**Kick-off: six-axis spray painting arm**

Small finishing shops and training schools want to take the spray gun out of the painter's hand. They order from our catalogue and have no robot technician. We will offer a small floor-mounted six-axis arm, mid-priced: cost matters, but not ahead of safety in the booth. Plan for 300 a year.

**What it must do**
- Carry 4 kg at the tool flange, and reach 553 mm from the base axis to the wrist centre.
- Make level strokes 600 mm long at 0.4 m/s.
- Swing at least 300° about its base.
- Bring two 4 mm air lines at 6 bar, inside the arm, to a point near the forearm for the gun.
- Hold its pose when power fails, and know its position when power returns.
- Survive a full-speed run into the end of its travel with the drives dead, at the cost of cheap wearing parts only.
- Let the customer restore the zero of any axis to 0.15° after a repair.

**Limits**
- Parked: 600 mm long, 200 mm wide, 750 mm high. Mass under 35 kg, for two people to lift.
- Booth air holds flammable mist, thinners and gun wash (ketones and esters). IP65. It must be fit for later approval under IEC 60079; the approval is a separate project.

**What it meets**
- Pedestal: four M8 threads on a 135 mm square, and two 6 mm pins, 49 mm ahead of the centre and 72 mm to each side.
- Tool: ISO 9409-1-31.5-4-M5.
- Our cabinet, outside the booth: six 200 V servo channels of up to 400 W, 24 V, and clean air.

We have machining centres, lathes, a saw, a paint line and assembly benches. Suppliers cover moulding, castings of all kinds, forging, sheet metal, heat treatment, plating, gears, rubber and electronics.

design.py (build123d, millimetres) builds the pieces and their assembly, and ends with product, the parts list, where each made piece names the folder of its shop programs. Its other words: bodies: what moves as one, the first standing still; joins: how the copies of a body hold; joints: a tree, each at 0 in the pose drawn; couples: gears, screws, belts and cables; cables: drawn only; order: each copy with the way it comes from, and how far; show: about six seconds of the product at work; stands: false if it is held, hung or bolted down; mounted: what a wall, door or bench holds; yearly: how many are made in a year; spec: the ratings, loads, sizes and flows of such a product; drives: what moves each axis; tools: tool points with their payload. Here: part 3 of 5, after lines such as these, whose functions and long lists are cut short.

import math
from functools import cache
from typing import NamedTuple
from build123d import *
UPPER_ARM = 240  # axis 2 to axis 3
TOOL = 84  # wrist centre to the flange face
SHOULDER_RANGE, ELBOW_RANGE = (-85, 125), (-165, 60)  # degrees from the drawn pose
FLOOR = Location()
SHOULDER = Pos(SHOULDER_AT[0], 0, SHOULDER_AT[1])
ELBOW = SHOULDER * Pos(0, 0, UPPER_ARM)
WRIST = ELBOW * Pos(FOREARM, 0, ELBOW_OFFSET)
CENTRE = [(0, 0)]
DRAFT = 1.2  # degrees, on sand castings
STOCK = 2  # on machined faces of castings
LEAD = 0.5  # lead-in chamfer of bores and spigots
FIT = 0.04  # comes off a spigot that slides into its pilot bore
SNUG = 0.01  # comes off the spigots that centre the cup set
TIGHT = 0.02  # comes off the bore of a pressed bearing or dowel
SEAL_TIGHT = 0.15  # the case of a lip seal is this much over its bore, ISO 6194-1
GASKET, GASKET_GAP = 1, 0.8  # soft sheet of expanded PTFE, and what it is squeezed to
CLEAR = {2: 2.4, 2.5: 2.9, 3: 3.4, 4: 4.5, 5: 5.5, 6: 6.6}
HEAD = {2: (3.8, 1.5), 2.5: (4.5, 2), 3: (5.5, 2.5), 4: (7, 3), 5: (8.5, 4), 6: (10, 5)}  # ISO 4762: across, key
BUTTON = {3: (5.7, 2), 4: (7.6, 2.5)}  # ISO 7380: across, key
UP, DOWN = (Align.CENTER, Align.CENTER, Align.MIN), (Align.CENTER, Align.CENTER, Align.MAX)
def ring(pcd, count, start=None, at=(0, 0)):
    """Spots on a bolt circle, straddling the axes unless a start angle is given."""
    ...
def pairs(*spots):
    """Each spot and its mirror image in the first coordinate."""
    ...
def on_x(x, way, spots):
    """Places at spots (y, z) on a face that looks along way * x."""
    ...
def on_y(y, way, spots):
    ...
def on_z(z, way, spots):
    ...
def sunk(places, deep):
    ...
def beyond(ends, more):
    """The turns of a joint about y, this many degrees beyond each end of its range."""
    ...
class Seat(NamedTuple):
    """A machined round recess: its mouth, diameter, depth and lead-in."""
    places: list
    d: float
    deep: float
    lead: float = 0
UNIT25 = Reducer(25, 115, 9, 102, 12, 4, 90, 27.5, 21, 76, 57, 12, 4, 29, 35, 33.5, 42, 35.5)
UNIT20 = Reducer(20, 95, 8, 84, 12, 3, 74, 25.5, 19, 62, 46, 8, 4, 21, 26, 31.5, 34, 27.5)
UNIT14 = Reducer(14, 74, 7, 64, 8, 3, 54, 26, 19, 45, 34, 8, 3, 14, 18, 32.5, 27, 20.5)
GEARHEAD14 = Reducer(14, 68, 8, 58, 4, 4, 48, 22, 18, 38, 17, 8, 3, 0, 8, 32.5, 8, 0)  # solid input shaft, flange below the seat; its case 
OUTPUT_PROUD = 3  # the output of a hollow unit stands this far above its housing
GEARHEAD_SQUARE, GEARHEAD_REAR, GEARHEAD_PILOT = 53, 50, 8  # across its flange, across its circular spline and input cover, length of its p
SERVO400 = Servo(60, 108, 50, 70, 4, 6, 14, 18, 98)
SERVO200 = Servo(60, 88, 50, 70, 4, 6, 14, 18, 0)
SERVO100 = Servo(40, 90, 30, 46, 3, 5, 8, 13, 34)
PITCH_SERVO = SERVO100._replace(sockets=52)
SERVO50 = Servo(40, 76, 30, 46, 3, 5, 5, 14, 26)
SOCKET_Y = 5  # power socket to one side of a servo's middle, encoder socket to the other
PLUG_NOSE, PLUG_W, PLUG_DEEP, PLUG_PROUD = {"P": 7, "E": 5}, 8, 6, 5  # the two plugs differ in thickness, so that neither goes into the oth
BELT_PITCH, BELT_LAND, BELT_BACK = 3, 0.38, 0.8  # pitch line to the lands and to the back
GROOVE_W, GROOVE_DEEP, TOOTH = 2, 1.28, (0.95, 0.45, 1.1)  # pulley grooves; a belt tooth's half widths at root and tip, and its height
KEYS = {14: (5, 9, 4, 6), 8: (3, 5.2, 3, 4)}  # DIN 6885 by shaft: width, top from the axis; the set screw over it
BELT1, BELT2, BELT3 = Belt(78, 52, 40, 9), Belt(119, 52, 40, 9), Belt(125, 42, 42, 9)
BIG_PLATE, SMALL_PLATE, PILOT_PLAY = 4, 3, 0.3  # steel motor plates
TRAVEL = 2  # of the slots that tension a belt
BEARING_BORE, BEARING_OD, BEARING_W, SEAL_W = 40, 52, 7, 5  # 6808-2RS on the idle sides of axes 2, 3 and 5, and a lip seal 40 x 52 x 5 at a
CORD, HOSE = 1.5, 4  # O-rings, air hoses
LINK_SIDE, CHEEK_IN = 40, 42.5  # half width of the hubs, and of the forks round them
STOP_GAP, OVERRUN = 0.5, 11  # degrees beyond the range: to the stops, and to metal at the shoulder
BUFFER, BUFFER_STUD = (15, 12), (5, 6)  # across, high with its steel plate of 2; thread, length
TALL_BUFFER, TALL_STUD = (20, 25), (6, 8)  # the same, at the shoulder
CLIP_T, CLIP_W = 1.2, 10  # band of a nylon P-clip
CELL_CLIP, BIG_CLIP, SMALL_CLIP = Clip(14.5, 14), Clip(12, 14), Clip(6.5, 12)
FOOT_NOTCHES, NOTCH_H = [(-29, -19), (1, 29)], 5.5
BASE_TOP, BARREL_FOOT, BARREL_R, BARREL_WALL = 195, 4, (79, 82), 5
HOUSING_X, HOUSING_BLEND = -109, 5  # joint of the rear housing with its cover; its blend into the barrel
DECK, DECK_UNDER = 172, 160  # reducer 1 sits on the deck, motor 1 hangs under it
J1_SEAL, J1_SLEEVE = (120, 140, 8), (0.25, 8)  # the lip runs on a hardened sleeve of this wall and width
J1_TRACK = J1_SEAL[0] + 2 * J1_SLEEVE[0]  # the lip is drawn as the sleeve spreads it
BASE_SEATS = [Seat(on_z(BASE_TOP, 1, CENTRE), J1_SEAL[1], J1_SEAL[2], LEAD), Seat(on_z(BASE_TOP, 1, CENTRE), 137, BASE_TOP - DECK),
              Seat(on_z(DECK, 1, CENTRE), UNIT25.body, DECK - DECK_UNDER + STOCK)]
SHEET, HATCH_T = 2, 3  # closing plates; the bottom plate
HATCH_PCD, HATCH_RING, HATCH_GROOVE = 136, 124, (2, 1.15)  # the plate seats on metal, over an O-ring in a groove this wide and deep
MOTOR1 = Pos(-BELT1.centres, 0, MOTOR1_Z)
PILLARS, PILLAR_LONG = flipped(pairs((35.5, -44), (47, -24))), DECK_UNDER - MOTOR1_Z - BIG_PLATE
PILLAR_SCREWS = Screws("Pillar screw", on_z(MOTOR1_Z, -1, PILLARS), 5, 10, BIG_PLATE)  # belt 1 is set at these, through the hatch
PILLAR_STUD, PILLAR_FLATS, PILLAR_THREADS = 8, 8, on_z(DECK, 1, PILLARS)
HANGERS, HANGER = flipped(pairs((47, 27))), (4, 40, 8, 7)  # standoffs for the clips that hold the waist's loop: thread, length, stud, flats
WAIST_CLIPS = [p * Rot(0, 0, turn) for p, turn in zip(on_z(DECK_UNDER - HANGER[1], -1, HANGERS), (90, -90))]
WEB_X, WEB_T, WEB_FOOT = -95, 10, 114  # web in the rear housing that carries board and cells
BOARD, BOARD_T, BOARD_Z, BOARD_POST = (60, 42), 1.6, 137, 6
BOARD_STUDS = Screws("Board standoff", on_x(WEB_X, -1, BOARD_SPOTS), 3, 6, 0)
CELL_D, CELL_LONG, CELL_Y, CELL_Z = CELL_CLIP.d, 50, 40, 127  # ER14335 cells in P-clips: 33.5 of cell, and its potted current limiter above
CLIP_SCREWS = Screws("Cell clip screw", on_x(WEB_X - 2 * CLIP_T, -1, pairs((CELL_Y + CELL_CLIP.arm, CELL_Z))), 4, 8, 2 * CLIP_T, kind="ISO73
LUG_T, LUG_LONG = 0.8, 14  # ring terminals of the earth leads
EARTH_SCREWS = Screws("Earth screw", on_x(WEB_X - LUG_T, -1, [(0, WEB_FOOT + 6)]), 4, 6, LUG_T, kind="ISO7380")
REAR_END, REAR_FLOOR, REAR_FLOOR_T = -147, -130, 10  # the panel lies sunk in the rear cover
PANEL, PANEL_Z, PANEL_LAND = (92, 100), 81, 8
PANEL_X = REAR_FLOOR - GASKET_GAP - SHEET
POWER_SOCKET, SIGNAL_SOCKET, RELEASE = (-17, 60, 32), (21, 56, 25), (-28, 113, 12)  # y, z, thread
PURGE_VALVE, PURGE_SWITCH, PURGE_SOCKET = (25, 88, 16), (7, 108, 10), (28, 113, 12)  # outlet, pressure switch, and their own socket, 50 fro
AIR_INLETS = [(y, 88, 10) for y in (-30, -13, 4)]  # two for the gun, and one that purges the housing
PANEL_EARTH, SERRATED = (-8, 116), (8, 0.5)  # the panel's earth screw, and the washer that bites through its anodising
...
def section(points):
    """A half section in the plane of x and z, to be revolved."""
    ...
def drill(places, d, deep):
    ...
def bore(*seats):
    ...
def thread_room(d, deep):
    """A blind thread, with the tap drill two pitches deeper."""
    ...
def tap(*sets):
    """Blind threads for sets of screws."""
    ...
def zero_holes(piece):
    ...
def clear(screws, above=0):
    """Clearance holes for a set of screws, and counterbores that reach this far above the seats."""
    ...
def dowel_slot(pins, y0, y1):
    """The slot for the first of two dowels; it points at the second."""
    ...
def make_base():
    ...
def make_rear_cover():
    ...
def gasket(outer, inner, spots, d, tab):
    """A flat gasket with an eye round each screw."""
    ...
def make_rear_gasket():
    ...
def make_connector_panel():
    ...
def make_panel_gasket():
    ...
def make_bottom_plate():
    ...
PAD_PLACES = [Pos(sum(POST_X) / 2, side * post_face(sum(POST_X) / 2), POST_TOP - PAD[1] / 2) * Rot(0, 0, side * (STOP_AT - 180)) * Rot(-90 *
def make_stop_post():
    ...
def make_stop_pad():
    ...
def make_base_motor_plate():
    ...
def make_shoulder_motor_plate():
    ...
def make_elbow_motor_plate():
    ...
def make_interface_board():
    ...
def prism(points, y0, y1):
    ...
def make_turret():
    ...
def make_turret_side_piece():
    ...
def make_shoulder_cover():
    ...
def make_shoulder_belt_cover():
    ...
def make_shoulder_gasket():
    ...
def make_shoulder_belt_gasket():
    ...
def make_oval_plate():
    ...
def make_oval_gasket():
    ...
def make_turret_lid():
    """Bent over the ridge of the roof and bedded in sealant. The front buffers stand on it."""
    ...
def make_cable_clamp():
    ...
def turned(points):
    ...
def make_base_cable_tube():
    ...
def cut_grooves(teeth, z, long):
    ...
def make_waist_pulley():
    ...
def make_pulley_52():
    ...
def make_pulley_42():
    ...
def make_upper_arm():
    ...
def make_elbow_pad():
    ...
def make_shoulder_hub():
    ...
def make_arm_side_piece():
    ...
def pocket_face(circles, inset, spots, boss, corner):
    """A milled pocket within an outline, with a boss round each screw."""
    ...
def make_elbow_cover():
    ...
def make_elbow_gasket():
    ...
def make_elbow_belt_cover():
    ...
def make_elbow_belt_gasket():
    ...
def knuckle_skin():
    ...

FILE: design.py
@cache
def knuckle_body():
    with BuildPart() as web:
        add(halves(WEB, WEB_W, 2))
        add(halves(WEB_EYE, WEB_W, 0, -2), mode=Mode.SUBTRACT)
    with BuildPart() as body:
        add(knuckle_skin())
        add(block((-100, KNUCKLE_SEAM - STOCK), (-60, KNUCKLE_NEAR - STOCK)), mode=Mode.SUBTRACT)
        add(web.part)
    return body.part


@cache
def web_slot():
    """The core of the slot in which the web takes the pad."""
    struck = Pos(0, 0, UPPER_ARM) * beyond(ELBOW_RANGE, STOP_GAP)[1]
    return (struck.inverse() * SLOT_END * slab(WEB_SLOT, -SLOT_SIDE, SLOT_SIDE)).cut(knuckle_skin())


def elbow_opening(stock=0, top=ELBOW_LID_SEAT):
    return plate(centred(ELBOW_HOLE[0] - 2 * stock, ELBOW_HOLE[1] - 2 * stock, 5.2, ELBOW_LID_AT), ELBOW_LID_SEAT - ELBOW_FRAME - 1, top)


def elbow_lid_pad():
    return plate(centred(ELBOW_LID[0] + 1, ELBOW_LID[1] + 1, 5.5, ELBOW_LID_AT), ELBOW_LID_SEAT, ELBOW_LID_SEAT + 6)


def clip_pad():
    return ELBOW_CLIP * plate(corners(-11, 5.5, -5.5, 5.5, 5.2), 0, 4)


@cache
def knuckle_core():
    with BuildPart() as core:
        add(slab(KNUCKLE, -50, LINK_SIDE - 4.5, KNUCKLE_WALL, 0, 3.5))
        add(block((KNUCKLE_FRONT, 200)), mode=Mode.SUBTRACT)
        add([rod((0, 0), 106, 19.5, 60), rod((0, 0), 86, KNUCKLE_SCREWS.seats[0].position.Y - STOCK, 60)], mode=Mode.SUBTRACT)
        add(block((BRACKET_PAD[0] + 4, 80), (BRACKET_Y - STOCK, 60), (-60, BRACKET_PAD[3] - 1)), mode=Mode.SUBTRACT)
        for x, z in SIDE_SPOTS + [(p.position.X, p.position.Z) for p in SIDE_PINS]:  # bosses, tied to the wall
            add(slab([(x, z, 4.3), (x * 1.35, z * 1.35, 4.3)], -50, KNUCKLE_NEAR + 13), mode=Mode.SUBTRACT)
        add(block((ELBOW_LID_AT[0] - ELBOW_LID[0] / 2 - 4, ELBOW_LID_AT[0] + ELBOW_LID[0] / 2 + 4), z=(ELBOW_LID_SEAT - ELBOW_FRAME, 90)), mode=Mode.SUBTRACT)
        add(block(*KNUCKLE_ZERO_BOSS), mode=Mode.SUBTRACT)
        add(elbow_opening(STOCK, 90))
        (*corner, r), (deep, half) = KNUCKLE[0], MOTOR4_RELIEF
        add(rod(corner, 2 * (r - KNUCKLE_WALL + deep), MOTOR4_AT[0] - half, MOTOR4_AT[0] + half))
        add([rod((0, 0), UNIT20.od - 3, 24 + STOCK, 55), rod((0, 0), UNIT20.body - 2, OUTPUT3 + 2 + STOCK, 30), rod((0, 0), UNIT20.shaft + 4, 0, 30)])
        with Locations(REDUCER4):
            Cylinder(UNIT14.body / 2 - STOCK, 40)
    return core.part


def make_elbow_housing():
    with BuildPart() as housing:
        add(knuckle_body())
        add([knuckle_core(), web_slot()], mode=Mode.SUBTRACT)
        add([block((SEAT4, 200)), block((-100, KNUCKLE_SEAM), (-60, KNUCKLE_NEAR))], mode=Mode.SUBTRACT)
        add(slab(corners(*BRACKET_PAD, 5.2), BRACKET_Y - STOCK - 0.5, BRACKET_Y), mode=Mode.SUBTRACT)
        bore(*KNUCKLE_SEATS, KNUCKLE_FLOOR, REDUCER4_SEAT, ring_groove(REDUCER4_SEAT))
        add([elbow_lid_pad(), elbow_opening(), clip_pad(), slab(BRACKET_POCKET, BRACKET_SEAT, LINK_SIDE)], mode=Mode.SUBTRACT)
        drill(on_y(BRACKET_SEAT, 1, BRACKET_SPOTS), BRACKET_SCREWS.d + TRAVEL, BRACKET_SEAT - BRACKET_Y)
        drill(ELBOW_LID_SCREWS.mouths, ELBOW_LID_SCREWS.d, ELBOW_FRAME + 0.5)
        clear(KNUCKLE_SCREWS)
        drill(SIDE_PINS + BRACKET_PINS, PIN - TIGHT, SIDE_PIN_DEEP + 0.5)
        tap(SIDE_SCREWS, NECK_SCREWS, ELBOW_CLIP_SCREWS)
        zero_holes("Elbow housing")
    return housing.part


ELBOW_LID_SEATS = ELBOW_LID_SCREWS._replace(seats=[ELBOW_LID_PLACE.inverse() * p for p in ELBOW_LID_SCREWS.seats])


def make_elbow_lid():
    with BuildPart() as lid:
        extrude(outline(centred(*ELBOW_LID[:2], 5)), ELBOW_LID[2], dir=(0, 0, 1))
        chamfer(lid.edges().group_by(Axis.Z)[-1], LEAD)
        clear(ELBOW_LID_SEATS, 3)
        drill(on_z(ELBOW_LID[2], 1, LID_FITTINGS), PORT_THREAD + 0.2, ELBOW_LID[2])
    return lid.part


def make_elbow_lid_gasket():
    return gasket(outline(centred(*ELBOW_LID[:2], 5)), outline(centred(*ELBOW_HOLE, 5.2)), ELBOW_LID_HOLES, 3, 3)


@cache
def elbow_side_casting():
    with BuildPart() as piece:
        add(knuckle_skin())
        add(slab(corners(-100, KNUCKLE_SEAM - SIDE_GAP, -100, 100, 5), KNUCKLE_NEAR + STOCK, -60, 0, DRAFT), mode=Mode.INTERSECT)
        add(rod((0, 0), SIDE_SLEEVE[0] + 2 * STOCK + 1, -LINK_SIDE + 1, -HUB_END - STOCK, 2))
        add(rod((0, 0), SIDE_BORE - 2 * STOCK, -HUB_END - STOCK, KNUCKLE_NEAR + STOCK, 2), mode=Mode.SUBTRACT)
    return piece.part


def make_elbow_side_plate():
    r = SIDE_SLEEVE[0] / 2 + TIGHT
    with BuildPart() as piece:
        add(elbow_side_casting())
        add(block(y=(KNUCKLE_NEAR, 0)), mode=Mode.SUBTRACT)
        hub = section([(0, HUB_END + 5), (r + 6, HUB_END + 5), (r + 6, LINK_SIDE), (r, LINK_SIDE), (r, HUB_END, LEAD), (0, HUB_END)])
        revolve(Rot(90, 0, 0) * hub, Axis.Y, mode=Mode.SUBTRACT)
        bore(Seat(on_y(-HUB_END, -1, CENTRE), SIDE_BORE, HUB_END, 1), Seat(on_y(KNUCKLE_NEAR, 1, CENTRE), SIDE_BORE, 3, 1.5))
        clear(SIDE_SCREWS, 4)
        drill(sunk(SIDE_PINS[1:], -7), PIN, 7)
        add(dowel_slot(SIDE_PINS, -LINK_SIDE, KNUCKLE_NEAR), mode=Mode.SUBTRACT)
    return piece.part


def bracket_leg():
    """Motor 4's leg of its bracket, in y and z, up to the bend."""
    (y, z), (z0, z1), top = MOTOR4_AT, BRACKET_Z, BRACKET_Y - SMALL_PLATE - BRACKET_BEND
    return [(y - 19.5, z - 19.5), (y + 19.5, z - 19.5), (y + 19.5, z0), (top, z0), (top, z1), (y + 19.5, z1), (y + 19.5, z + 19.5), (y - 19.5, z + 19.5)]


def bracket_notches():
    """The middle lines of the notches for the dowels, from their closed ends out past the foot's edges."""
    return [[pin.position + Vector(0, 0, way * along) for along in (-TRAVEL, 24)] for pin, way in zip(BRACKET_PINS, (-1, 1))]


def bent_bracket():
    x, y = MOTOR4_X + SMALL_PLATE + BRACKET_BEND, BRACKET_Y - SMALL_PLATE - BRACKET_BEND
    with BuildPart() as bracket:
        extrude(Face(Wire.make_polygon([(MOTOR4_X, *p) for p in bracket_leg()])), SMALL_PLATE, dir=(1, 0, 0))
        revolve(bracket.faces().sort_by(Axis.Y)[-1], Axis((x, y, 0), (0, 0, -1)), 90)
        add(block((x, BRACKET_END), (BRACKET_Y - SMALL_PLATE, BRACKET_Y), BRACKET_Z))
        fillet(bracket.edges().filter_by(Axis.Y).group_by(Axis.X)[-1], BRACKET_CORNER)
        drill([MOTOR4 * Pos(0, 0, SMALL_PLATE)], SERVO100.pilot + PILOT_PLAY, SMALL_PLATE)
        drill(MOTOR4_SCREWS.mouths, SERVO100.screw, SMALL_PLATE)
        drill(BRACKET_SCREWS.mouths, BRACKET_SCREWS.d, SMALL_PLATE)
    return bracket.part


def bracket_notch(ends):
    return slab([(p.X, p.Z, (PIN + BRACKET_PLAY) / 2) for p in ends], BRACKET_Y - SMALL_PLATE - 0.5, BRACKET_Y)


def make_motor_bracket():
    with BuildPart() as bracket:
        add(bent_bracket())
        add([bracket_notch(ends) for ends in bracket_notches()], mode=Mode.SUBTRACT)
    return bracket.part


def make_neck_cap():
    with BuildPart() as cap:
        add(beam(centred(*NECK, NECK_R, ROLL_AT), NECK_X, NECK_END))
        bore(*NECK_SEATS)
        clear(NECK_SCREWS, NECK_END - NECK_X)
        zero_holes("Neck cap")
    return cap.part


# ================================================================ forearm
def roll_tongue():
    return beam(centred(TONGUE[0] - FIT, TONGUE[1] - FIT, TONGUE_R + 0.5), ROOT, ROOT + TONGUE_LONG)


def make_roll_hub():
    with BuildPart() as hub:
        add(roll_tongue())
        chamfer(hub.edges().group_by(Axis.X)[-1], LEAD)
        r, pilot, tip = UNIT14.out_d / 2, ROLL_PILOT[0] / 2, OUTPUT4 - ROLL_PILOT[1]
        revolve(Rot(0, 90, 0) * section([(0, tip), (pilot, tip), (pilot, OUTPUT4), (r, OUTPUT4, LEAD), (r, ROOT), (0, ROOT)]), Axis.X)
        add([block((ROOT - TONGUE_RELIEF, ROOT), (side * (TONGUE[0] - FIT) / 2, side * TONGUE[0])) for side in (-1, 1)], mode=Mode.SUBTRACT)
        bore(*ROLL_SEATS)
        clear(ROLL_SCREWS, 20)
        tap(ROOT_SCREWS)
    return hub.part


def fore_section(x, w, h, r):
    """A rounded square whose sides lean in from the parting at z = 0."""
    lean = 1.5 * math.tan(math.radians(DRAFT)) * h
    return Plane.YZ.offset(x) * outline([(w - r - lean, r - h, r), (w - 20, 0, 20), (w - r - lean, h - r, r), (r - w + lean, h - r, r), (20 - w, 0, 20), (r - w + lean, r - h, r)])


def black_outline():
    return [(BLACK_REAR + 6, 6 - FORK_END, 6), (0, 0, FORK_END), (BLACK_REAR + 6, FORK_END - 6, 6)]


@cache
def forearm_body():
    with BuildPart() as cheeks:
        add(slab([(-120, 0, FORK_END), (0, 0, FORK_END)], -FORK_FACE - 4, FORK_FACE + 4))
        extrude(fore_section(-170, FORK_FACE + STOCK + 0.3, 50, 4), 220, mode=Mode.INTERSECT)
    with BuildPart() as body:
        loft([fore_section(*row) for row in FORE_ROWS], ruled=True)
        add([cheeks.part, Solid.extrude_taper(Pos(0, 0, BELLY_Z[0]) * outline(corners(*BELLY)), Vector(0, 0, BELLY_Z[1] - BELLY_Z[0]), 10)])
        for way in (-1, 1):  # the fork's gap and the root's stock, with their draft
            for plan in (corners(FORK_ROOT, 80, -FORK_IN, FORK_IN, 8), corners(-250, ROOT - STOCK + 0.9, -80, 80, 5)):
                add(Solid.extrude_taper(outline(plan), Vector(0, 0, way * 50), -DRAFT), mode=Mode.SUBTRACT)
    return body.part


@cache
def forearm_core():
    with BuildPart() as core:
        loft([Plane.YZ.offset(x) * outline(centred(2 * w, 2 * h, r)) for x, w, h, r in FORE_ROOM], ruled=True)
        add([block((TOP_AT[0] - 14, TOP_AT[0] + 14), (side * 18.5, side * 50), (TOP_SEAT - 8, 60)) for side in (-1, 1)], mode=Mode.SUBTRACT)
        add(beam(centred(TONGUE[0] - 2 * STOCK, TONGUE[1] - 2 * STOCK, 4), ROOT - 10, ROOT + TONGUE_LONG - STOCK))
        add(beam(centred(26, 26, 12), ROOT, -150))
        add(plate(centred(*TOP_HOLE, 5, TOP_AT), 30, 55))
    return core.part


def lid_pad():
    return plate(centred(TOP_LID[0] + 1, TOP_LID[1] + 1, 5.5, TOP_AT), TOP_SEAT, TOP_SEAT + 2)


def make_forearm():
    with BuildPart() as forearm:
        add(forearm_body())
        add(forearm_core(), mode=Mode.SUBTRACT)
        add(block((ROOT, 100), (-FORK_FACE, FORK_FACE)), mode=Mode.INTERSECT)
        add(beam(centred(*TONGUE, TONGUE_R + 0.2), ROOT, ROOT + TONGUE_LONG), mode=Mode.SUBTRACT)
        add(lid_pad(), mode=Mode.SUBTRACT)
        add([slab(corners(*window, 3.2), side * 30, side * 50) for side, window in MOTOR5_WINDOWS.items()], mode=Mode.SUBTRACT)
        bore(REDUCER5_SEAT, *BEARING5_SEATS)
        clear(ROOT_SCREWS, 16)
        drill(REAR_STUDS, PLATE5_STUDS.d, FORE_WALL)
        tap(BLACK_SCREWS, DEEP_SCREWS, REDUCER5_SCREWS, FRONT_STUDS, JACK_SCREWS, CLAMP5_SCREWS, KEEPER5_SCREWS, TOP_SCREWS)
        zero_holes("Forearm")
    return forearm.part


BLACK_T, DEEP_T, BLACK_BOSS = BLACK_FACE - FORK_FACE - GASKET_GAP, DEEP_FACE - FORK_FACE - GASKET_GAP, (4.3, 3.2)
BLACK_HOLES, DEEP_HOLES = (screws._replace(seats=on_z(screws.grip - GASKET_GAP, 1, BLACK_SPOTS)) for screws in (BLACK_SCREWS, DEEP_SCREWS))
BEVEL_EDGE = Location((BLACK_REAR + DEEP_BEVEL[0], 0, DEEP_T), (0, -DEEP_BEVEL[1], 0))


def black_pocket():
    return pocket_face(black_outline(), BLACK_WALL, BLACK_SPOTS, *BLACK_BOSS)


def black_cover(thick, floor, holes):
    with BuildPart() as cover:
        extrude(outline(black_outline()), thick, dir=(0, 0, 1))
        fillet(cover.edges().group_by(Axis.Z)[-1], BLACK_EDGE)
        extrude(black_pocket(), thick - floor, dir=(0, 0, 1), mode=Mode.SUBTRACT)
        clear(holes, 5)
    return cover.part


def make_wrist_cover():
    return black_cover(BLACK_T, BLACK_WALL, BLACK_HOLES)


def make_wrist_belt_cover():
    with BuildPart() as cover:
        add(black_cover(DEEP_T, DEEP_FLOOR, DEEP_HOLES))
        split(bisect_by=Plane(BEVEL_EDGE), keep=Keep.BOTTOM)
    return cover.part


def make_wrist_gasket():
    return gasket(outline(black_outline(), 0.2), outline(black_outline(), BLACK_WALL + 0.3), BLACK_SPOTS, 3, 4)


TOP_LID_HOLES = TOP_SCREWS._replace(seats=on_z(TOP_SCREWS.grip - GASKET_GAP, 1, TOP_HOLES))


def make_forearm_lid():
    with BuildPart() as lid:
        extrude(outline(centred(*TOP_LID[:2], 5)), TOP_LID[2], dir=(0, 0, 1))
        chamfer(lid.edges().group_by(Axis.Z)[-1], LEAD)
        clear(TOP_LID_HOLES, 3)
    return lid.part


def make_forearm_lid_gasket():
    return gasket(outline(centred(*TOP_LID[:2], 5)), outline(centred(*TOP_HOLE, 5)), TOP_HOLES, 3, 3)


def make_tension_block():
    with BuildPart() as jack:
        Box(*JACK, align=UP)
        drill(on_z(JACK[2], 1, JACK_HOLES), CLEAR[3], JACK[2])
        drill(on_x(JACK[0] / 2, 1, [(0, JACK_Y)]), 3, JACK[0])
    return jack.part


# ================================================================ wrist
def dome(radii, foot, top, corner):
    with BuildPart() as body:
        with BuildSketch(Plane.XZ) as half:
            Polygon((0, foot), (radii[0], foot), (radii[1], top), (0, top), align=None)
            fillet(half.vertices().sort_by_distance((radii[1], top))[0], corner)
        revolve(axis=Axis.Z)
    return body.part


@cache
def wrist_body():
    with BuildPart() as body:
        add(dome((WRIST_R[0], WRIST_R[1] + 0.5), WRIST_FOOT - STOCK - 0.5, WRIST_TOP, WRIST_DOME))
        add([rod((0, 0), 2 * WRIST_BOSS + 2, side * 14, side * (WRIST_SIDE + 1), 3) for side in (-1, 1)])
        add(block(y=(-WRIST_SIDE, WRIST_SIDE)), mode=Mode.INTERSECT)
    return body.part


@cache
def wrist_core():
    with BuildPart() as core:
        add(dome((WRIST_ROOM, WRIST_ROOM + 1.5), MOTOR6_Z - 6, WRIST_TOP - 4.5, WRIST_DOME - 4.5))
        add(block(y=(-WRIST_IN, WRIST_IN)), mode=Mode.INTERSECT)
        with Locations((0, 0, MOTOR6_Z + 2)):
            Cylinder(SPIGOT6 / 2 - STOCK, 35, align=DOWN)
        add(rod((0, 0), WRIST_OPENING - 2 * STOCK, 0, 45))
    return core.part


def make_wrist_body():
    with BuildPart() as wrist:
        add(wrist_body())
        add(wrist_core(), mode=Mode.SUBTRACT)
        add(block(z=(-100, WRIST_FOOT)), mode=Mode.SUBTRACT)
        bore(*(seat for seats in WRIST_SEATS.values() for seat in seats), WRIST_RECESS)
        clear(WRIST_SCREWS)
        tap(RING_SCREWS, COLLAR_SCREWS)
        zero_holes("Wrist body")
    return wrist.part


RING_LONG = FORK_FACE + 1 - RING_FOOT
WRIST_RING = [(WRIST_OPENING / 2, 0, 1), (RING_OD / 2 - 0.01, 0, LEAD), (RING_OD / 2 - 0.01, RING_LONG, LEAD), (RING_BORE / 2, RING_LONG, 1), (RING_BORE / 2, RING_WEB), (WRIST_OPENING / 2, RING_WEB)]
RING_HOLES = RING_SCREWS._replace(seats=on_z(RING_WEB, 1, ring(RING_PCD, 4)))


def groove(d, z, wide):
    revolve(section([(d / 2, z), (d / 2 + 5, z), (d / 2 + 5, z + wide), (d / 2, z + wide)]), Axis.Z, mode=Mode.SUBTRACT)


def make_wrist_ring():
    with BuildPart() as hub:
        revolve(section(WRIST_RING), Axis.Z)
        clear(RING_HOLES)
    return hub.part


def make_wrist_bush():
    """Each lead is laid in through a slit, which the ring's bore closes."""
    with BuildPart() as bush:
        with BuildSketch():
            Circle((RING_BORE + 2 * LEAD_GRIP) / 2)
            for kind, (x, z) in BUSH_LEADS.items():
                with Locations((x, -z)):
                    Circle((LEADS[kind][0] - LEAD_GRIP) / 2, mode=Mode.SUBTRACT)
                    Rectangle(RING_BORE, 0.6, math.degrees(math.atan2(-z, x)), (Align.MIN, Align.CENTER), Mode.SUBTRACT)
            with Locations(*((x, -z) for x, z in BUSH_VENTS)):
                Circle(BUSH_VENT / 2, mode=Mode.SUBTRACT)
        extrude(amount=BUSH_T)
    return bush.part


ROLLER_TOP = ROLLER_Z + ROLLER[2]

GEAR_HOUSING = [(GEAR_BORE / 2, ROLLER_TOP), ((ROLLER[1] - SNUG) / 2, ROLLER_TOP, LEAD), ((ROLLER[1] - SNUG) / 2, STEP_Z[1]), (COLLAR_D / 2, STEP_Z[1], 1.5), (COLLAR_D / 2, WRIST_FOOT),
                (SPIGOT6 / 2 - FIT / 2, WRIST_FOOT), (SPIGOT6 / 2 - FIT / 2, GEAR_RIM, LEAD), (SPLINE[0] / 2, GEAR_RIM, LEAD), (SPLINE[0] / 2, SPLINE_Z), (GEAR_BORE / 2, SPLINE_Z)]
GEAR_GROOVE = (SPIGOT6 - 2.4, WRIST_FOOT + 4, 2)
OUTPUT_HOUSING = [(SEAL6[1] / 2, STEP_Z[0], LEAD), (STEP_D / 2, STEP_Z[0], LEAD), (STEP_D / 2, STEP_Z[1] - NIP), (ROLLER[1] / 2, STEP_Z[1] - NIP, LEAD), (ROLLER[1] / 2, ROLLER_Z), (SEAL6[1] / 2, ROLLER_Z)]
SPLINE_TOP = SPLINE_Z + SPLINE[1]
MOTOR_ADAPTER = [(CUP_D / 2, SPLINE_TOP), ((SPLINE[0] - SNUG) / 2, SPLINE_TOP, 0.3), ((SPLINE[0] - SNUG) / 2, GEAR_RIM + 0.2), (SPIGOT6 / 2 - 0.3, GEAR_RIM + 0.2), (SPIGOT6 / 2 - 0.3, MOTOR6_Z, LEAD),
                 (SERVO50.pilot / 2, MOTOR6_Z, 0.3), (SERVO50.pilot / 2, MOTOR6_Z - 3.2), (CUP_D / 2, MOTOR6_Z - 3.2)]
CLAMP_WASHER = [(CUP_BORE / 2 + FIT, ROLLER_TOP), (SEAL6[0] / 2, ROLLER_TOP), (SEAL6[0] / 2, CUP_Z), (CUP_BORE / 2 + FIT, CUP_Z)]
# The flange is pressed into its bearing and ends flush with the inner ring, so that washer and flexspline lie flat
TOOL_FLANGE = [(0, FLANGE_RECESS[1] - TOOL), (FLANGE_RECESS[0] / 2, FLANGE_RECESS[1] - TOOL), (FLANGE_RECESS[0] / 2, -TOOL, LEAD), (FLANGE_D / 2 - 0.01, -TOOL, LEAD), (FLANGE_D / 2 - 0.01, FLANGE_T - TOOL),
               (SEAL6[0] / 2, FLANGE_T - TOOL), (SEAL6[0] / 2, ROLLER_Z, 0.3), ((ROLLER[0] + SNUG) / 2, ROLLER_Z), ((ROLLER[0] + SNUG) / 2, ROLLER_TOP, LEAD), ((CUP_BORE - SNUG) / 2, ROLLER_TOP),
               ((CUP_BORE - SNUG) / 2, CUP_Z + 2, 0.3), (0, CUP_Z + 2)]
TOOL_THREADS, TOOL_PIN = on_z(-TOOL, -1, ring(FLANGE_PCD, 4)), Seat(on_z(-TOOL, -1, ring(FLANGE_PCD, 1, 0)), *FLANGE_PIN)


def make_gear_housing():
    with BuildPart() as housing:
        revolve(section(GEAR_HOUSING), Axis.Z)
        groove(*GEAR_GROOVE)
        clear(COLLAR_SCREWS, 4)
        clear(STEP_SCREWS, 16)
        tap(SPLINE_SCREWS)
    return housing.part


def make_output_housing():
    with BuildPart() as housing:
        revolve(section(OUTPUT_HOUSING), Axis.Z)
        tap(STEP_SCREWS)
        zero_holes("Output housing")
    return housing.part


def make_motor_adapter():
    with BuildPart() as adapter:
        revolve(section(MOTOR_ADAPTER), Axis.Z)
        clear(SPLINE_SCREWS, 4)
        drill(MOTOR6_SCREWS.mouths, SERVO50.screw, MOTOR6_Z - GEAR_RIM)
    return adapter.part


def make_clamp_washer():
    with BuildPart() as washer:
        revolve(section(CLAMP_WASHER), Axis.Z)
        clear(CUP_SCREWS)
    return washer.part


def make_tool_flange():
    with BuildPart() as flange:
        revolve(section(TOOL_FLANGE), Axis.Z)
        add([mouth * thread_room(FLANGE_SCREW, FLANGE_THREAD) for mouth in TOOL_THREADS], mode=Mode.SUBTRACT)
        bore(TOOL_PIN)
        tap(CUP_SCREWS)
        zero_holes("Tool flange")
    return flange.part


# ================================================================ bought parts
PLAY = 0.45  # between the parts of a reducer that turn in each other
OUTPUT_THREAD, INPUT_THREAD = 6, 4.5
LATCH = (0.8, 0.5, 4)  # tongue of a motor plug: thickness, barb, and how deep that catches
CUP_HUB, CUP_SET_Z, CUP_FLAT = (12.5, 8.6), 6.8, 2  # hub of the wave generator, its set screws, and the flats under them
SOCKET_LONG, PANEL_BACK, NUT_H = 15, 12, 4  # what is fitted in the connector panel
SWITCH_BODY, VALVE_BODY, VALVE_BORE = (16, 14), (22, 14), 10
PORT_LONG, M4_NUT_H = 11, 3.2


def hexagon(across, z, high):
    with BuildSketch(Plane.XY.offset(z)) as flats:
        RegularPolygon(across / 2, 6, major_radius=False)
    return Solid.extrude(flats.face(), Vector(0, 0, high))


@cache
def screw(kind, d, length):
    across, key = {"ISO4762": HEAD, "ISO7380": BUTTON}[kind][d]
    high = d if kind == "ISO4762" else 0.55 * d
    head = [(across / 2, high, 0.1 * d)] if kind == "ISO4762" else [(across / 2, 0.15 * high), (0.45 * across, 0.45 * high), (0.35 * across, 0.8 * high), (0.24 * across, high)]
    with BuildPart() as piece:
        revolve(section([(0, -length), (d / 2, -length, 0.12 * d), (d / 2, 0), (across / 2, 0), *head, (0, high)]), Axis.Z)
        add(hexagon(key, 0.4 * high, high), mode=Mode.SUBTRACT)
    return piece.part


def make_screw(screws):
    return screw(screws.kind, screws.d, screws.length)


def make_set_screw(d, length):
    with BuildPart() as piece:
        revolve(section([(0, -length), (d / 2, -length, 0.12 * d), (d / 2, 0), (0, 0)]), Axis.Z)
        add(hexagon(d / 2, -d / 2, d), mode=Mode.SUBTRACT)
    return piece.part


def set_screw_seat(pulley, shaft):
    _, top, _, length = KEYS[shaft]
    return pulley * on_x(top + length, 1, CENTRE)[0]


def make_dowel():
    return turned([(0, 0), (PIN / 2, 0, 0.4), (PIN / 2, 2 * PIN_DEEP, 0.4), (0, 2 * PIN_DEEP)])


def make_standoff(d, length, stud, across):
    with BuildPart() as piece:
        add(hexagon(across, 0, length))
        Cylinder(d / 2, stud, align=DOWN)
        drill(on_z(length, 1, CENTRE), d, min(2.5 * d, length - 1.5))
    return piece.part


def make_reducer_housing(unit):
    top, inner = unit.out_z - OUTPUT_PROUD, unit.shaft / 2 + PLAY
    with BuildPart() as housing:
        revolve(section([(inner, -unit.depth), (unit.body / 2, -unit.depth, 0.8), (unit.body / 2, 0), (unit.od / 2, 0), (unit.od / 2, unit.flange), (unit.body / 2, unit.flange),
                         (unit.body / 2, top, 0.8), (unit.out_d / 2 + PLAY, top), (unit.out_d / 2 + PLAY, 2), (inner, 2)]), Axis.Z)
        drill(on_z(unit.flange, 1, ring(unit.pcd, unit.count)), CLEAR[unit.screw], unit.flange)
    return housing.part


def output_threads(unit):
    return on_z(unit.out_z, 1, ring(unit.out_pcd, unit.out_count, None if unit.bore else 0))


def make_reducer_output(unit):
    inner, seal = unit.shaft / 2 + PLAY, unit.shaft / 2 + 2.5
    middle = [(seal, unit.out_z), (seal, unit.out_z - 1), (inner, unit.out_z - 1)] if unit.bore else [(0, unit.out_z), (0, 5), (inner, 5)]
    with BuildPart() as output:
        revolve(section([(inner, 2.3), (unit.out_d / 2, 2.3), (unit.out_d / 2, unit.out_z, LEAD), *middle]), Axis.Z)
        drill(output_threads(unit), unit.out_screw, OUTPUT_THREAD)
    return output.part


def input_threads(unit):
    return on_z(-unit.in_z, -1, ring(unit.in_pcd, 6, 0))


def make_reducer_input(unit):
    with BuildPart() as shaft:
        revolve(section([(unit.bore / 2, -unit.in_z), (unit.in_d / 2, -unit.in_z), (unit.in_d / 2, -unit.depth - 0.4), (unit.shaft / 2, -unit.depth - 0.4),
                         (unit.shaft / 2, unit.out_z + 1, LEAD), (unit.bore / 2, unit.out_z + 1)]), Axis.Z)
        drill(input_threads(unit), 3, INPUT_THREAD)
    return shaft.part


def make_gearhead_housing(unit=GEARHEAD14):
    inner, rear = unit.shaft / 2 + PLAY, GEARHEAD_REAR / 2
    with BuildPart() as housing:
        revolve(section([(inner, -unit.depth), (rear, -unit.depth, LEAD), (rear, -unit.flange), (unit.od / 2, -unit.flange), (unit.od / 2, 0), (unit.body / 2, 0), (unit.body / 2, GEARHEAD_PILOT, LEAD),
                         (unit.out_d / 2 + PLAY, GEARHEAD_PILOT), (unit.out_d / 2 + PLAY, 2), (inner, 2)]), Axis.Z)
        Box(GEARHEAD_SQUARE, GEARHEAD_SQUARE, 3 * unit.depth, mode=Mode.INTERSECT)
        drill(on_z(0, 1, ring(unit.pcd, unit.count)), CLEAR[unit.screw], unit.flange)
    return housing.part


def key(shaft, z0, z1):
    wide, top, _, _ = KEYS[shaft]
    return block((0, top), (-wide / 2, wide / 2), (z0, z1))


def make_gearhead_input(unit=GEARHEAD14):
    with BuildPart() as shaft:
        revolve(section([(0, -unit.in_z), (unit.shaft / 2, -unit.in_z, LEAD), (unit.shaft / 2, 4.6), (0, 4.6)]), Axis.Z)
        add(key(unit.shaft, 1 - unit.in_z, -unit.depth - 1))
    return shaft.part


def make_circular_spline():
    with BuildPart() as spline:
        revolve(section([(CUP_D / 2 + 0.05, 0), (SPLINE[0] / 2, 0, 0.4), (SPLINE[0] / 2, SPLINE[1], 0.4), (CUP_D / 2 + 0.05, SPLINE[1])]), Axis.Z)
        drill(on_z(SPLINE[1], 1, ring(SPLINE_PCD, 6, 0)), CLEAR[SPLINE_SCREWS.d], SPLINE[1])
    return spline.part


def make_flexspline():
    r, wall, boss, low = CUP_D / 2 - 0.1, 0.4, 8.75, -CUP_LONG
    with BuildPart() as cup:
        revolve(section([(CUP_BORE / 2, low), (boss, low), (boss, low + 0.2), (r, low + 0.2, 1.2), (r, SPLINE[1]), (r - wall, SPLINE[1]), (r - wall, low + 0.2 + wall, 1),
                         (boss, low + 0.2 + wall), (boss, low + CUP_BOSS), (CUP_BORE / 2, low + CUP_BOSS)]), Axis.Z)
        drill(on_z(low + CUP_BOSS, 1, ring(CUP_PCD, 6, 0)), CLEAR[CUP_SCREWS.d], CUP_BOSS)
    return cup.part


CUP_SET_SEATS = [Rot(0, 0, turn) * on_x(CUP_HUB[0] / 2, 1, [(0, CUP_SET_Z)])[0] for turn in (0, 90)]


def make_wave_generator():
    r, top = CUP_D / 2 - 0.7, SPLINE[1] - 0.3
    with BuildPart() as cam:
        revolve(section([(SERVO50.shaft / 2, 0), (r, 0), (r, top), (CUP_HUB[0] / 2, top), (CUP_HUB[0] / 2, CUP_HUB[1]), (SERVO50.shaft / 2, CUP_HUB[1])]), Axis.Z)
        drill(CUP_SET_SEATS, 2, CUP_HUB[0] / 2)
    return cam.part


def rotor_section(servo, play=0):
    r, low, high = servo.frame / 4 + play, -0.6 * servo.length - play, play - 10
    return [(0, low), (r, low), (r, high), (servo.shaft / 2 + play, high), (servo.shaft / 2 + play, servo.out, LEAD), (0, servo.out)]


def plug_nose(kind, play=0):
    """One corner is cut off as a key."""
    with BuildSketch() as nose:
        Rectangle(PLUG_NOSE[kind] + play, PLUG_W + play)
        chamfer(nose.vertices().sort_by_distance((-PLUG_W, PLUG_W))[0], 2)
    return Solid.extrude(nose.face(), Vector(0, 0, -PLUG_DEEP - play))


def make_plug(kind):
    x, (tongue, barb, deep) = PLUG_NOSE[kind] / 2, LATCH
    with BuildPart() as plug:
        Box(2 * x + 1, PLUG_W + 1, PLUG_PROUD, align=UP)
        add([plug_nose(kind), prism([(x, 0.5 - PLUG_DEEP), (x + barb, -deep), (x, -deep)], -1.5, 1.5)])
        add(block((x - 2 * tongue, x - tongue), z=(-PLUG_DEEP, 0)), mode=Mode.SUBTRACT)
    return plug.part


def socket_room(kind):
    return plug_nose(kind, 0.1).fuse(block((0, PLUG_NOSE[kind] / 2 + LATCH[1] + 0.1), (-1.7, 1.7), (-PLUG_DEEP, 0.05 - LATCH[2])))


def make_servo_case(servo):
    frame, big = servo.frame, servo.frame > SERVO100.frame
    with BuildPart() as case:
        for corner, long in ((servo.pcd + (9 if big else 6.4), servo.flange), (servo.pcd - (8 if big else 6), servo.length - 20)):
            with BuildSketch():
                Rectangle(frame, frame)
                Circle(corner / 2, mode=Mode.INTERSECT)
            extrude(amount=-long)
        Cylinder(0.4 * frame if big else 0.45 * frame, servo.length, align=DOWN)  # encoder cap
        Cylinder(servo.pilot / 2, frame / 40 + 1.5, align=UP)
        if servo.sockets:
            add(block((0, frame / 2), (-2 * SOCKET_Y, 2 * SOCKET_Y), (-servo.sockets - SOCKET_Y, SOCKET_Y - servo.sockets)))
        add([servo.socket(kind) * socket_room(kind) for kind in PLUG_NOSE], mode=Mode.SUBTRACT)
        drill(on_z(0, 1, ring(servo.pcd, 4)), CLEAR[servo.screw], servo.flange)
        revolve(section(rotor_section(servo, 0.3)), Axis.Z, mode=Mode.SUBTRACT)
    return case.part


def make_servo_rotor(servo):
    with BuildPart() as rotor:
        revolve(section(rotor_section(servo)), Axis.Z)
        if servo.shaft in KEYS:
            add(key(servo.shaft, 5, servo.out - 1))
        else:
            add([block((CUP_FLAT, 5), z=(4, 20)), block(y=(CUP_FLAT, 5), z=(4, 20))], mode=Mode.SUBTRACT)
    return rotor.part


def make_keyed_pulley(stage, flanged=True):
    teeth, shaft, face = stage.belt.driver, stage.servo.shaft, stage.belt.width + 1
    r, (wide, top, d, _) = stage.belt.radii[1] - BELT_LAND, KEYS[shaft]
    with BuildPart() as pulley:
        Cylinder(r, face)
        cut_grooves(teeth, -face / 2, face)
        if flanged:
            with Locations(*on_z(face / 2, 1, CENTRE), *on_z(-face / 2, -1, CENTRE)):
                Cylinder(r + 2.2, face / 10, align=UP)
        Hole(shaft / 2)
        add(block((0, top + 0.2), (-wide / 2, wide / 2)), mode=Mode.SUBTRACT)
        drill(on_x(r, 1, CENTRE), d, r)
    return pulley.part


def belt_point(belt, s, h):
    """The point s along a belt, clockwise from the top of its driven pulley, and h outside the pitch line."""
    (r1, r2), a, run = belt.radii, belt.lean, belt.run
    wrap = r2 * (math.pi - 2 * a)
    if s < 0 or s >= 2 * run + wrap:
        t = math.pi / 2 - a - (s if s < 0 else s - belt.teeth * BELT_PITCH) / r1
        return (r1 + h) * math.cos(t), (r1 + h) * math.sin(t)
    if run <= s < run + wrap:
        t = math.pi / 2 - a - (s - run) / r2
        return belt.centres + (r2 + h) * math.cos(t), (r2 + h) * math.sin(t)
    side, along = (1, s) if s < run else (-1, 2 * run + wrap - s)
    return (r1 + h) * math.sin(a) + along * math.cos(a), side * ((r1 + h) * math.cos(a) - along * math.sin(a))


def make_belt(belt):
    root, tip, high = TOOTH
    tooth = [(-root, 0), (-tip, high), (tip, high), (root, 0)]
    with BuildPart() as loop:
        with BuildSketch():
            add(outline([(0, 0, belt.radii[0] + BELT_BACK), (belt.centres, 0, belt.radii[1] + BELT_BACK)]))
            Polygon(*[belt_point(belt, k * BELT_PITCH + u, -BELT_LAND - h) for k in range(belt.teeth) for u, h in tooth][::-1], align=None, mode=Mode.SUBTRACT)
        extrude(amount=belt.width / 2, both=True)
    return loop.part


def make_ball_bearing_ring(outer):
    """One ring of a 6808-2RS; its balls and seals are drawn with the inner ring."""
    a, b, pitch, w = BEARING_BORE / 2, BEARING_OD / 2, (BEARING_BORE + BEARING_OD) / 4, BEARING_W
    if outer:
        return turned([(pitch + 1.1, 0), (b, 0, 0.3), (b, w, 0.3), (pitch + 1.1, w), (pitch + 1.1, w / 2 + 1.1), (pitch + 1.7, w / 2), (pitch + 1.1, w / 2 - 1.1)])
    return turned([(a, 0, 0.3), (pitch - 1.1, 0), (pitch - 1.1, 0.4), (pitch + 1, 0.4), (pitch + 1, w / 2 - 1), (pitch + 1.6, w / 2), (pitch + 1, w / 2 + 1), (pitch + 1, w - 0.4), (pitch - 1.1, w - 0.4), (pitch - 1.1, w), (a, w, 0.3)])


def make_roller_ring(outer):
    """One ring of the crossed roller bearing; the rollers are a ridge on the inner ring."""
    (a, b, w), pitch, roller = (ROLLER[0] / 2, ROLLER[1] / 2, ROLLER[2]), 13.85, 2.1
    if outer:
        return turned([(pitch + 0.25, 0), (b, 0, 0.4), (b, w, 0.4), (pitch + 0.25, w), (pitch + 0.25, w / 2 + roller), (pitch + 0.25 + roller, w / 2), (pitch + 0.25, w / 2 - roller)])
    return turned([(a, 0, 0.4), (pitch - 0.25, 0), (pitch - 0.25, w / 2 - roller), (pitch, w / 2 - roller), (pitch + roller, w / 2), (pitch, w / 2 + roller), (pitch - 0.25, w / 2 + roller), (pitch - 0.25, w), (a, w, 0.4)])


def make_lip_seal(d, od, w):
    """The air side lies on z = 0."""
    shape = [(0.9, 0), (1, 0.1), (1, 0.9), (0.9, 1), (0.72, 1), (0.72, 0.3), (0.35, 0.3), (0.35, 0.95), (0.2, 0.95), (0, 0.72), (0.2, 0.28), (0.2, 0)]
    return turned([(d / 2 + a * (od + SEAL_TIGHT - d) / 2, b * w) for a, b in shape])


def make_o_ring(d):
    with BuildPart() as seal:
        Torus((d + CORD) / 2, CORD / 2)
    return seal.part


def in_groove(seat):
    return sunk(seat.places, ring_groove(seat).deep / 2)[0]


def make_ring(bore, across, long, lead=0):
    """A sleeve or a washer."""
    return turned([(bore / 2, 0), (across / 2, 0), (across / 2, long, lead) if lead else (across / 2, long), (bore / 2, long)])


def make_buffer(across, high, d, stud):
    return turned([(0, -stud), (d / 2, -stud, LEAD), (d / 2, 0), (across / 2, 0), (across / 2, high, 1), (0, high)])


def make_cell():
    return turned([(0, -CELL_LONG / 2), (CELL_D / 2, -CELL_LONG / 2, LEAD), (CELL_D / 2, CELL_LONG / 2 - 1, LEAD), (2.5, CELL_LONG / 2 - 1), (2.5, CELL_LONG / 2), (0, CELL_LONG / 2)])


def make_clip(size):
    """Its screw hole is the z axis, its loop lies toward -x."""
    axis, y = (-size.arm, size.loop().position.Z), (-CLIP_W / 2, CLIP_W / 2)
    with BuildPart() as clip:
        add([rod(axis, size.d + 2 * CLIP_T, *y), block((-size.arm, 0), y, (0, 2 * CLIP_T))])
        Cylinder(CLIP_W / 2, 2 * CLIP_T, align=UP)
        add([rod(axis, size.d, *y), block((3 - size.arm, -4), y, (CLIP_T - 0.05, CLIP_T + 0.05))], mode=Mode.SUBTRACT)
        drill(on_z(2 * CLIP_T, 1, CENTRE), CLEAR[CLIP_SCREWS.d], 2 * CLIP_T)
    return clip.part


def make_earth_lug():
    with BuildPart() as lug:
        extrude(outline([(0, 0, 4), (LUG_LONG - 6, 0, 2)]), LUG_T, dir=(0, 0, 1))
        add(beam([(-0.5, 1.8, 1.8), (0.5, 1.8, 1.8)], LUG_LONG - 8, LUG_LONG))
        drill(on_z(LUG_T, 1, CENTRE), CLEAR[EARTH_SCREWS.d], LUG_T)
    return lug.part


def make_panel_socket(thread, contacts):
    """A round multi-pin socket that belongs to the harness: its collar seats on the back of the panel at z = 0, and its nut lies outside."""
    r, back, floor = thread / 2, PANEL_BACK - SHEET, 9 - SOCKET_LONG
    with BuildPart() as socket:
        revolve(section([(0, floor), (r - 3, floor), (r - 3, -SOCKET_LONG), (r, -SOCKET_LONG, LEAD), (r, 0), (r + 3, 0), (r + 3, 3, LEAD), (r - 1, 3), (r - 1, back, LEAD), (0, back)]), Axis.Z)
        add(block((r - 4, r - 2), (-1, 1), (-SOCKET_LONG, floor)))  # key
        with Locations(*on_z(floor, -1, ring(thread - 12, contacts) + ring(thread - 20, contacts // 2))):
            Cylinder(0.6, 6, align=UP)
    return socket.part


def make_purge_switch():
    """Its body lies in the housing, and the bore of its stem brings the booth's pressure."""
    r, (across, long) = PURGE_SWITCH[2] / 2, SWITCH_BODY
    return turned([(0, 0), (1, 0), (1, -PANEL_BACK), (r, -PANEL_BACK, LEAD), (r, 0), (across / 2, 0), (across / 2, long, 1), (0, long)])


def make_purge_valve():
    """Poppet, reed contact and spark arrester lie in its bore"""
    r, (across, long) = PURGE_VALVE[2] / 2, VALVE_BODY
    return turned([(VALVE_BORE / 2, -PANEL_BACK), (r, -PANEL_BACK, LEAD), (r, 0), (across / 2, 0), (across / 2, long, 1), (VALVE_BORE / 2, long)])


def make_purge_socket():
    """An M12 plug to IEC 61076-2-101, its back potted."""
    r, back, floor = PURGE_SOCKET[2] / 2, PANEL_BACK - SHEET, 9 - SOCKET_LONG
    with BuildPart() as socket:
        revolve(section([(0, floor), (r - 1.8, floor), (r - 1.8, -SOCKET_LONG), (r, -SOCKET_LONG, LEAD), (r, 0), (r + 2, 0), (r + 2, back, LEAD), (0, back)]), Axis.Z)
        add(block((r - 2.6, r - 1.5), (-0.6, 0.6), (-SOCKET_LONG, floor)))  # key
        with Locations(*on_z(floor, -1, ring(5, 4))):
            Cylinder(0.5, 6, align=UP)
    return socket.part


def make_release_button():
    r = RELEASE[2] / 2
    return turned([(0, -18), (r - 1, -18), (r - 1, -PANEL_BACK), (r, -PANEL_BACK), (r, 0), (r + 1, 0), (r + 1, 1.5, LEAD), (r - 1.5, 1.5), (r - 1.5, 1.8), (0, 1.8)])


def make_air_fitting(thread, back, head):
    """A push-in fitting for a hose of 4 at each end."""
    return turned([(HOSE / 2, -back), (thread / 2, -back, LEAD), (thread / 2, 0), (head[0] / 2, 0), (head[0] / 2, head[1], 1), (HOSE / 2, head[1])])


def make_blanking_plug():
    r, (across, high), (flats, deep) = PORT_THREAD / 2, PORT_HEAD, BLANK_SOCKET
    with BuildPart() as piece:
        revolve(section([(0, -BLANK_LONG), (r, -BLANK_LONG, LEAD), (r, 0), (across / 2, 0), (across / 2, high, 1), (0, high)]), Axis.Z)
        add(Pos(0, 0, high - deep) * hexagon(flats, 0, deep), mode=Mode.SUBTRACT)
    return piece.part


def make_nut(thread, high=NUT_H):
    with BuildPart() as nut:
        add(hexagon(thread + 3, 0, high))
        Hole(thread / 2)
    return nut.part


def on_panel(way, *fittings):
    return on_x(PANEL_X + SHEET * (way > 0), way, [f[:2] for f in fittings])


# ================================================================ assembly
def near(y, at=CENTRE[0]):
    """Where a flat piece, drawn in x and z, stands to look toward -y."""
    return on_y(y, -1, [at])[0]


def far(y, at=CENTRE[0]):
    return on_y(y, 1, [at])[0]


HALF = GASKET_GAP / 2
BOARD_PLACE = Plane((WEB_X - BOARD_POST, 0, BOARD_Z), (0, -1, 0), (-1, 0, 0)).location
CUP = Pos(0, 0, SPLINE_Z)
PANEL_LUG = on_x(PANEL_X + SHEET + SERRATED[1], 1, [PANEL_EARTH])[0]
LUGS = [EARTH_SCREWS.mouths[0] * Rot(0, 0, 180), PANEL_LUG, COVER_EARTH_SCREWS.mouths[0]]  # on base, panel and rear cover
PORT_PLACES = [ELBOW_LID_PLACE * p for p in on_z(ELBOW_LID[2], 1, PORTS)]
SERVOS = [(MOTOR1, SERVO400), (MOTOR2, SERVO400), (SHOULDER * MOTOR3, SERVO200), (ELBOW * MOTOR4, SERVO100), (WRIST * MOTOR5, PITCH_SERVO), (WRIST * MOTOR6, SERVO50)]
DOWELS = sunk(PIECE2_PINS + [SHOULDER * p for p in PIECE3_PINS], PIN_DEEP) + [ELBOW * p for p in sunk(SIDE_PINS + BRACKET_PINS, SIDE_PIN_DEEP)]
TUBE4_PLACE = sunk(ROLL_SEATS[1].places, ROLL_SEATS[1].deep)[0]
JACK_SEAT = on_x(MOTOR5_X + PLATE5_NOSE + JACK_LONG, 1, [(-FORK_FACE - JACK_Y, 0)])[0]

if __name__ == "__main__":
    housing25, output25, input25 = make_reducer_housing(UNIT25), make_reducer_output(UNIT25), make_reducer_input(UNIT25)
    case400, rotor400 = make_servo_case(SERVO400), make_servo_rotor(SERVO400)
    pulley40, set4, set3, plugs = make_keyed_pulley(STAGE1), make_set_screw(4, 6), make_set_screw(3, 4), {kind: make_plug(kind) for kind in PLUG_NOSE}
    outer, inner, idle_seal, o_ring90 = make_ball_bearing_ring(True), make_ball_bearing_ring(False), make_lip_seal(BEARING_BORE, BEARING_OD, SEAL_W), make_o_ring(UNIT25.body)
    dowel, clamp, wrist_gasket = make_dowel(), make_cable_clamp(), make_wrist_gasket()
    pillar, standoff, cell, clip, buffer = make_standoff(PILLAR_SCREWS.d, PILLAR_LONG, PILLAR_STUD, PILLAR_FLATS), make_standoff(3, BOARD_POST, 6, 5.5), make_cell(), make_clip(CELL_CLIP), make_buffer(*BUFFER, *BUFFER_STUD)
    hanger, motor_post, pad, big_clip, lug = make_standoff(*HANGER), make_standoff(*MOTOR5_POST), make_stop_pad(), make_clip(BIG_CLIP), make_earth_lug()
    port_nut, washer = make_nut(PORT_THREAD), make_ring(BRACKET_SCREWS.d + 0.2, *BRACKET_WASHER)
    inlet, inlet_nut, port, set2 = make_air_fitting(AIR_INLETS[0][2], PANEL_BACK, (13, 8)), make_nut(AIR_INLETS[0][2]), make_air_fitting(PORT_THREAD, PORT_LONG, PORT_HEAD), make_set_screw(2, 4)
    assembly = Compound(children=[
        FLOOR * make_base(),  # Base-1
        Pos(0, 0, NOTCH_H + HATCH_GROOVE[1] / 2) * make_o_ring(HATCH_RING),  # Hatch O-ring-1
        Pos(0, 0, NOTCH_H - HATCH_T) * make_bottom_plate(),  # Bottom plate-1
        Plane.YZ.offset(HOUSING_X - HALF).location * make_rear_gasket(),  # Rear gasket-1
        FLOOR * make_rear_cover(),  # Rear cover-1
        Pos(0, 0, PANEL_Z) * Plane.YZ.offset(REAR_FLOOR - HALF).location * make_panel_gasket(),  # Panel gasket-1
        Pos(0, 0, PANEL_Z) * Plane.YZ.offset(PANEL_X).location * make_connector_panel(),  # Connector panel-1
        on_panel(1, POWER_SOCKET)[0] * make_panel_socket(POWER_SOCKET[2], 18),  # Power socket-1
        on_panel(-1, POWER_SOCKET)[0] * make_nut(POWER_SOCKET[2]),  # Power socket nut-1
        on_panel(1, SIGNAL_SOCKET)[0] * make_panel_socket(SIGNAL_SOCKET[2], 14),  # Signal socket-1
        on_panel(-1, SIGNAL_SOCKET)[0] * make_nut(SIGNAL_SOCKET[2]),  # Signal socket nut-1
        on_panel(-1, RELEASE)[0] * make_release_button(),  # Brake release button-1
        on_panel(1, RELEASE)[0] * make_nut(RELEASE[2]),  # Button nut-1
        *[p * inlet for p in on_panel(-1, *AIR_INLETS)],  # Air inlet
        *[p * inlet_nut for p in on_panel(1, *AIR_INLETS)],  # Air inlet nut
        on_panel(1, PURGE_SWITCH)[0] * make_purge_switch(),  # Purge switch-1
        on_panel(-1, PURGE_SWITCH)[0] * make_nut(PURGE_SWITCH[2]),  # Purge switch nut-1
        on_panel(1, PURGE_VALVE)[0] * make_purge_valve(),  # Purge valve-1
        on_panel(-1, PURGE_VALVE)[0] * make_nut(PURGE_VALVE[2]),  # Purge valve nut-1
        on_panel(1, PURGE_SOCKET)[0] * make_purge_socket(),  # Purge socket-1
        on_panel(-1, PURGE_SOCKET)[0] * make_nut(PURGE_SOCKET[2]),  # Purge socket nut-1
        *[p * standoff for p in BOARD_STUDS.seats],  # Board standoff
        BOARD_PLACE * make_interface_board(),  # Interface board-1
        *[Pos(WEB_X - CLIP_T - CELL_D / 2, y, z) * cell for y, z in pairs((CELL_Y, CELL_Z))],  # Backup cell
        *[p * Rot(0, 0, turn) * clip for p, turn in zip(CLIP_SCREWS.mouths, (-90, 90))],  # Cell clip
        *[p * lug for p in LUGS],  # Earth lug
        PANEL_LUG * Pos(0, 0, -SERRATED[1]) * make_ring(4.3, *SERRATED),  # Serrated washer-1
        PANEL_LUG * Pos(0, 0, LUG_T) * make_nut(PANEL_EARTH_SCREWS.d, M4_NUT_H),  # Earth nut-1
        FLOOR * make_stop_post(),  # Stop post-1
        *[p * pad for p in PAD_PLACES],  # Stop pad
        *[SHOULDER * p * buffer for p in ELBOW_BUFFERS.seats],  # Buffer
        *[p * make_buffer(*TALL_BUFFER, *TALL_STUD) for p in SHOULDER_BUFFERS.seats],  # Shoulder buffer
        on_z(BASE_TOP, -1, CENTRE)[0] * make_lip_seal(J1_TRACK, *J1_SEAL[1:]),  # Turret seal-1

        *[p * o_ring90 for p in (in_groove(BASE_SEATS[2]), in_groove(REDUCER2_SEAT))],  # Large O-ring
        *[s.reducer * housing25 for s in (STAGE1, STAGE2)],  # Reducer 25 housing
        *[s.reducer * output25 for s in (STAGE1, STAGE2)],  # Reducer 25 output
        *[s.input * input25 for s in (STAGE1, STAGE2)],  # Reducer 25 input
        STAGE1.driven * make_waist_pulley(),  # Waist pulley-1
        STAGE2.driven * make_pulley_52(),  # Pulley 52-1
        *[s.motor * case400 for s in (STAGE1, STAGE2)],  # Servo 400 case
        *[s.rotor * rotor400 for s in (STAGE1, STAGE2)],  # Servo 400 rotor
        *[s.driver * pulley40 for s in (STAGE1, STAGE2)],  # Motor pulley 40
        *[set_screw_seat(p, SERVO400.shaft) * set4 for p in (STAGE1.driver, STAGE2.driver, SHOULDER * STAGE3.driver)],  # Large set screw
        STAGE1.plane * make_belt(BELT1),  # Base belt-1
        Pos(MOTOR1.position) * make_base_motor_plate(),  # Base motor plate-1
        *[p * pillar for p in on_z(DECK_UNDER, -1, PILLARS)],  # Pillar
        *[p * hanger for p in on_z(DECK_UNDER, -1, HANGERS)],  # Clip standoff
        *[p * big_clip for p in (WAIST_CLIPS[0], ELBOW * ELBOW_CLIP_HUNG)],  # Large clip
        WAIST_CLIPS[1] * make_clip(SMALL_CLIP),  # Small clip-1
        *[motor * servo.socket("P") * plugs["P"] for motor, servo in SERVOS],  # Power plug
        *[motor * servo.socket("E") * plugs["E"] for motor, servo in SERVOS],  # Encoder plug
        FLOOR * make_turret(),  # Turret-1
        on_z(SKIRT_Z[0] - 0.5, -1, CENTRE)[0] * make_ring(J1_SEAL[0] - FIT, J1_TRACK, J1_SLEEVE[1]),  # Turret sleeve-1
        Pos(0, 0, TURRET_SEAT) * make_base_cable_tube(),  # Base cable tube-1
        ROOF * make_turret_lid(),  # Turret lid-1
        STAGE2.plane * make_belt(BELT2),  # Shoulder belt-1
        near(TURRET_FAR + BIG_PLATE, MOTOR2_AT) * make_shoulder_motor_plate(),  # Shoulder motor plate-1
        near(TURRET_FAR + HALF) * make_shoulder_belt_gasket(),  # Shoulder belt gasket-1
        FLOOR * make_shoulder_belt_cover(),  # Shoulder belt cover-1
        FLOOR * make_turret_side_piece(),  # Turret side piece-1
        near(TURRET_PIECE - HALF) * make_shoulder_gasket(),  # Shoulder gasket-1
        FLOOR * make_shoulder_cover(),  # Shoulder cover-1
        near(OVAL_FACE - HALF, OVAL_AT) * make_oval_gasket(),  # Oval gasket-1
        near(OVAL_FACE - GASKET_GAP, OVAL_AT) * make_oval_plate(),  # Oval plate-1
        *[p * dowel for p in DOWELS],  # Dowel
        *[p * near(-CHEEK_IN) * idle_seal for p in (SHOULDER, ELBOW)],  # Idle seal
        *[p * outer for p in (SHOULDER * near(-BEARING_Y), ELBOW * near(-BEARING_Y), WRIST * far(BEARING5_Y))],  # Idle bearing outer ring
        *[p * inner for p in (SHOULDER * near(-BEARING_Y), ELBOW * near(-BEARING_Y), WRIST * far(BEARING5_Y))],  # Idle bearing inner ring
        *[p * clamp for p in (CLAMP2, SHOULDER * CLAMP3, WRIST * CLAMP5)],  # Cable clamp
        SHOULDER * make_upper_arm(),  # Upper arm-1
        SHOULDER * WEB_STOP * make_elbow_pad(),  # Elbow pad-1
        SHOULDER * near(HUB_T - LINK_SIDE) * make_shoulder_hub(),  # Shoulder hub-1
        SHOULDER * in_groove(REDUCER3_SEAT) * make_o_ring(UNIT20.body),  # Elbow O-ring-1
        SHOULDER * REDUCER3 * make_reducer_housing(UNIT20),  # Reducer 20 housing-1
        SHOULDER * REDUCER3 * make_reducer_output(UNIT20),  # Reducer 20 output-1
        SHOULDER * STAGE3.input * make_reducer_input(UNIT20),  # Reducer 20 input-1
        SHOULDER * STAGE3.driven * make_pulley_42(),  # Pulley 42-1
        SHOULDER * MOTOR3 * make_servo_case(SERVO200),  # Servo 200 case-1
        SHOULDER * STAGE3.rotor * make_servo_rotor(SERVO200),  # Servo 200 rotor-1
        SHOULDER * STAGE3.driver * make_keyed_pulley(STAGE3),  # Motor pulley 42-1
        SHOULDER * STAGE3.plane * make_belt(BELT3),  # Elbow belt-1
        SHOULDER * near(ARM_FAR + BIG_PLATE, MOTOR3_AT) * make_elbow_motor_plate(),  # Elbow motor plate-1
        SHOULDER * near(ARM_FAR + HALF) * make_elbow_belt_gasket(),  # Elbow belt gasket-1
        SHOULDER * make_elbow_belt_cover(),  # Elbow belt cover-1
        SHOULDER * make_arm_side_piece(),  # Arm side piece-1
        SHOULDER * near(-ARM_SIDE - HALF) * make_elbow_gasket(),  # Elbow gasket-1
        SHOULDER * near(-ARM_SIDE - GASKET_GAP) * make_elbow_cover(),  # Elbow cover-1
        ELBOW * make_elbow_housing(),  # Elbow housing-1
        ELBOW * make_elbow_side_plate(),  # Elbow side plate-1
        ELBOW * near(-LINK_SIDE) * make_ring(SIDE_SLEEVE[0], BEARING_BORE - 0.02, SIDE_SLEEVE[1], LEAD),  # Elbow sleeve-1
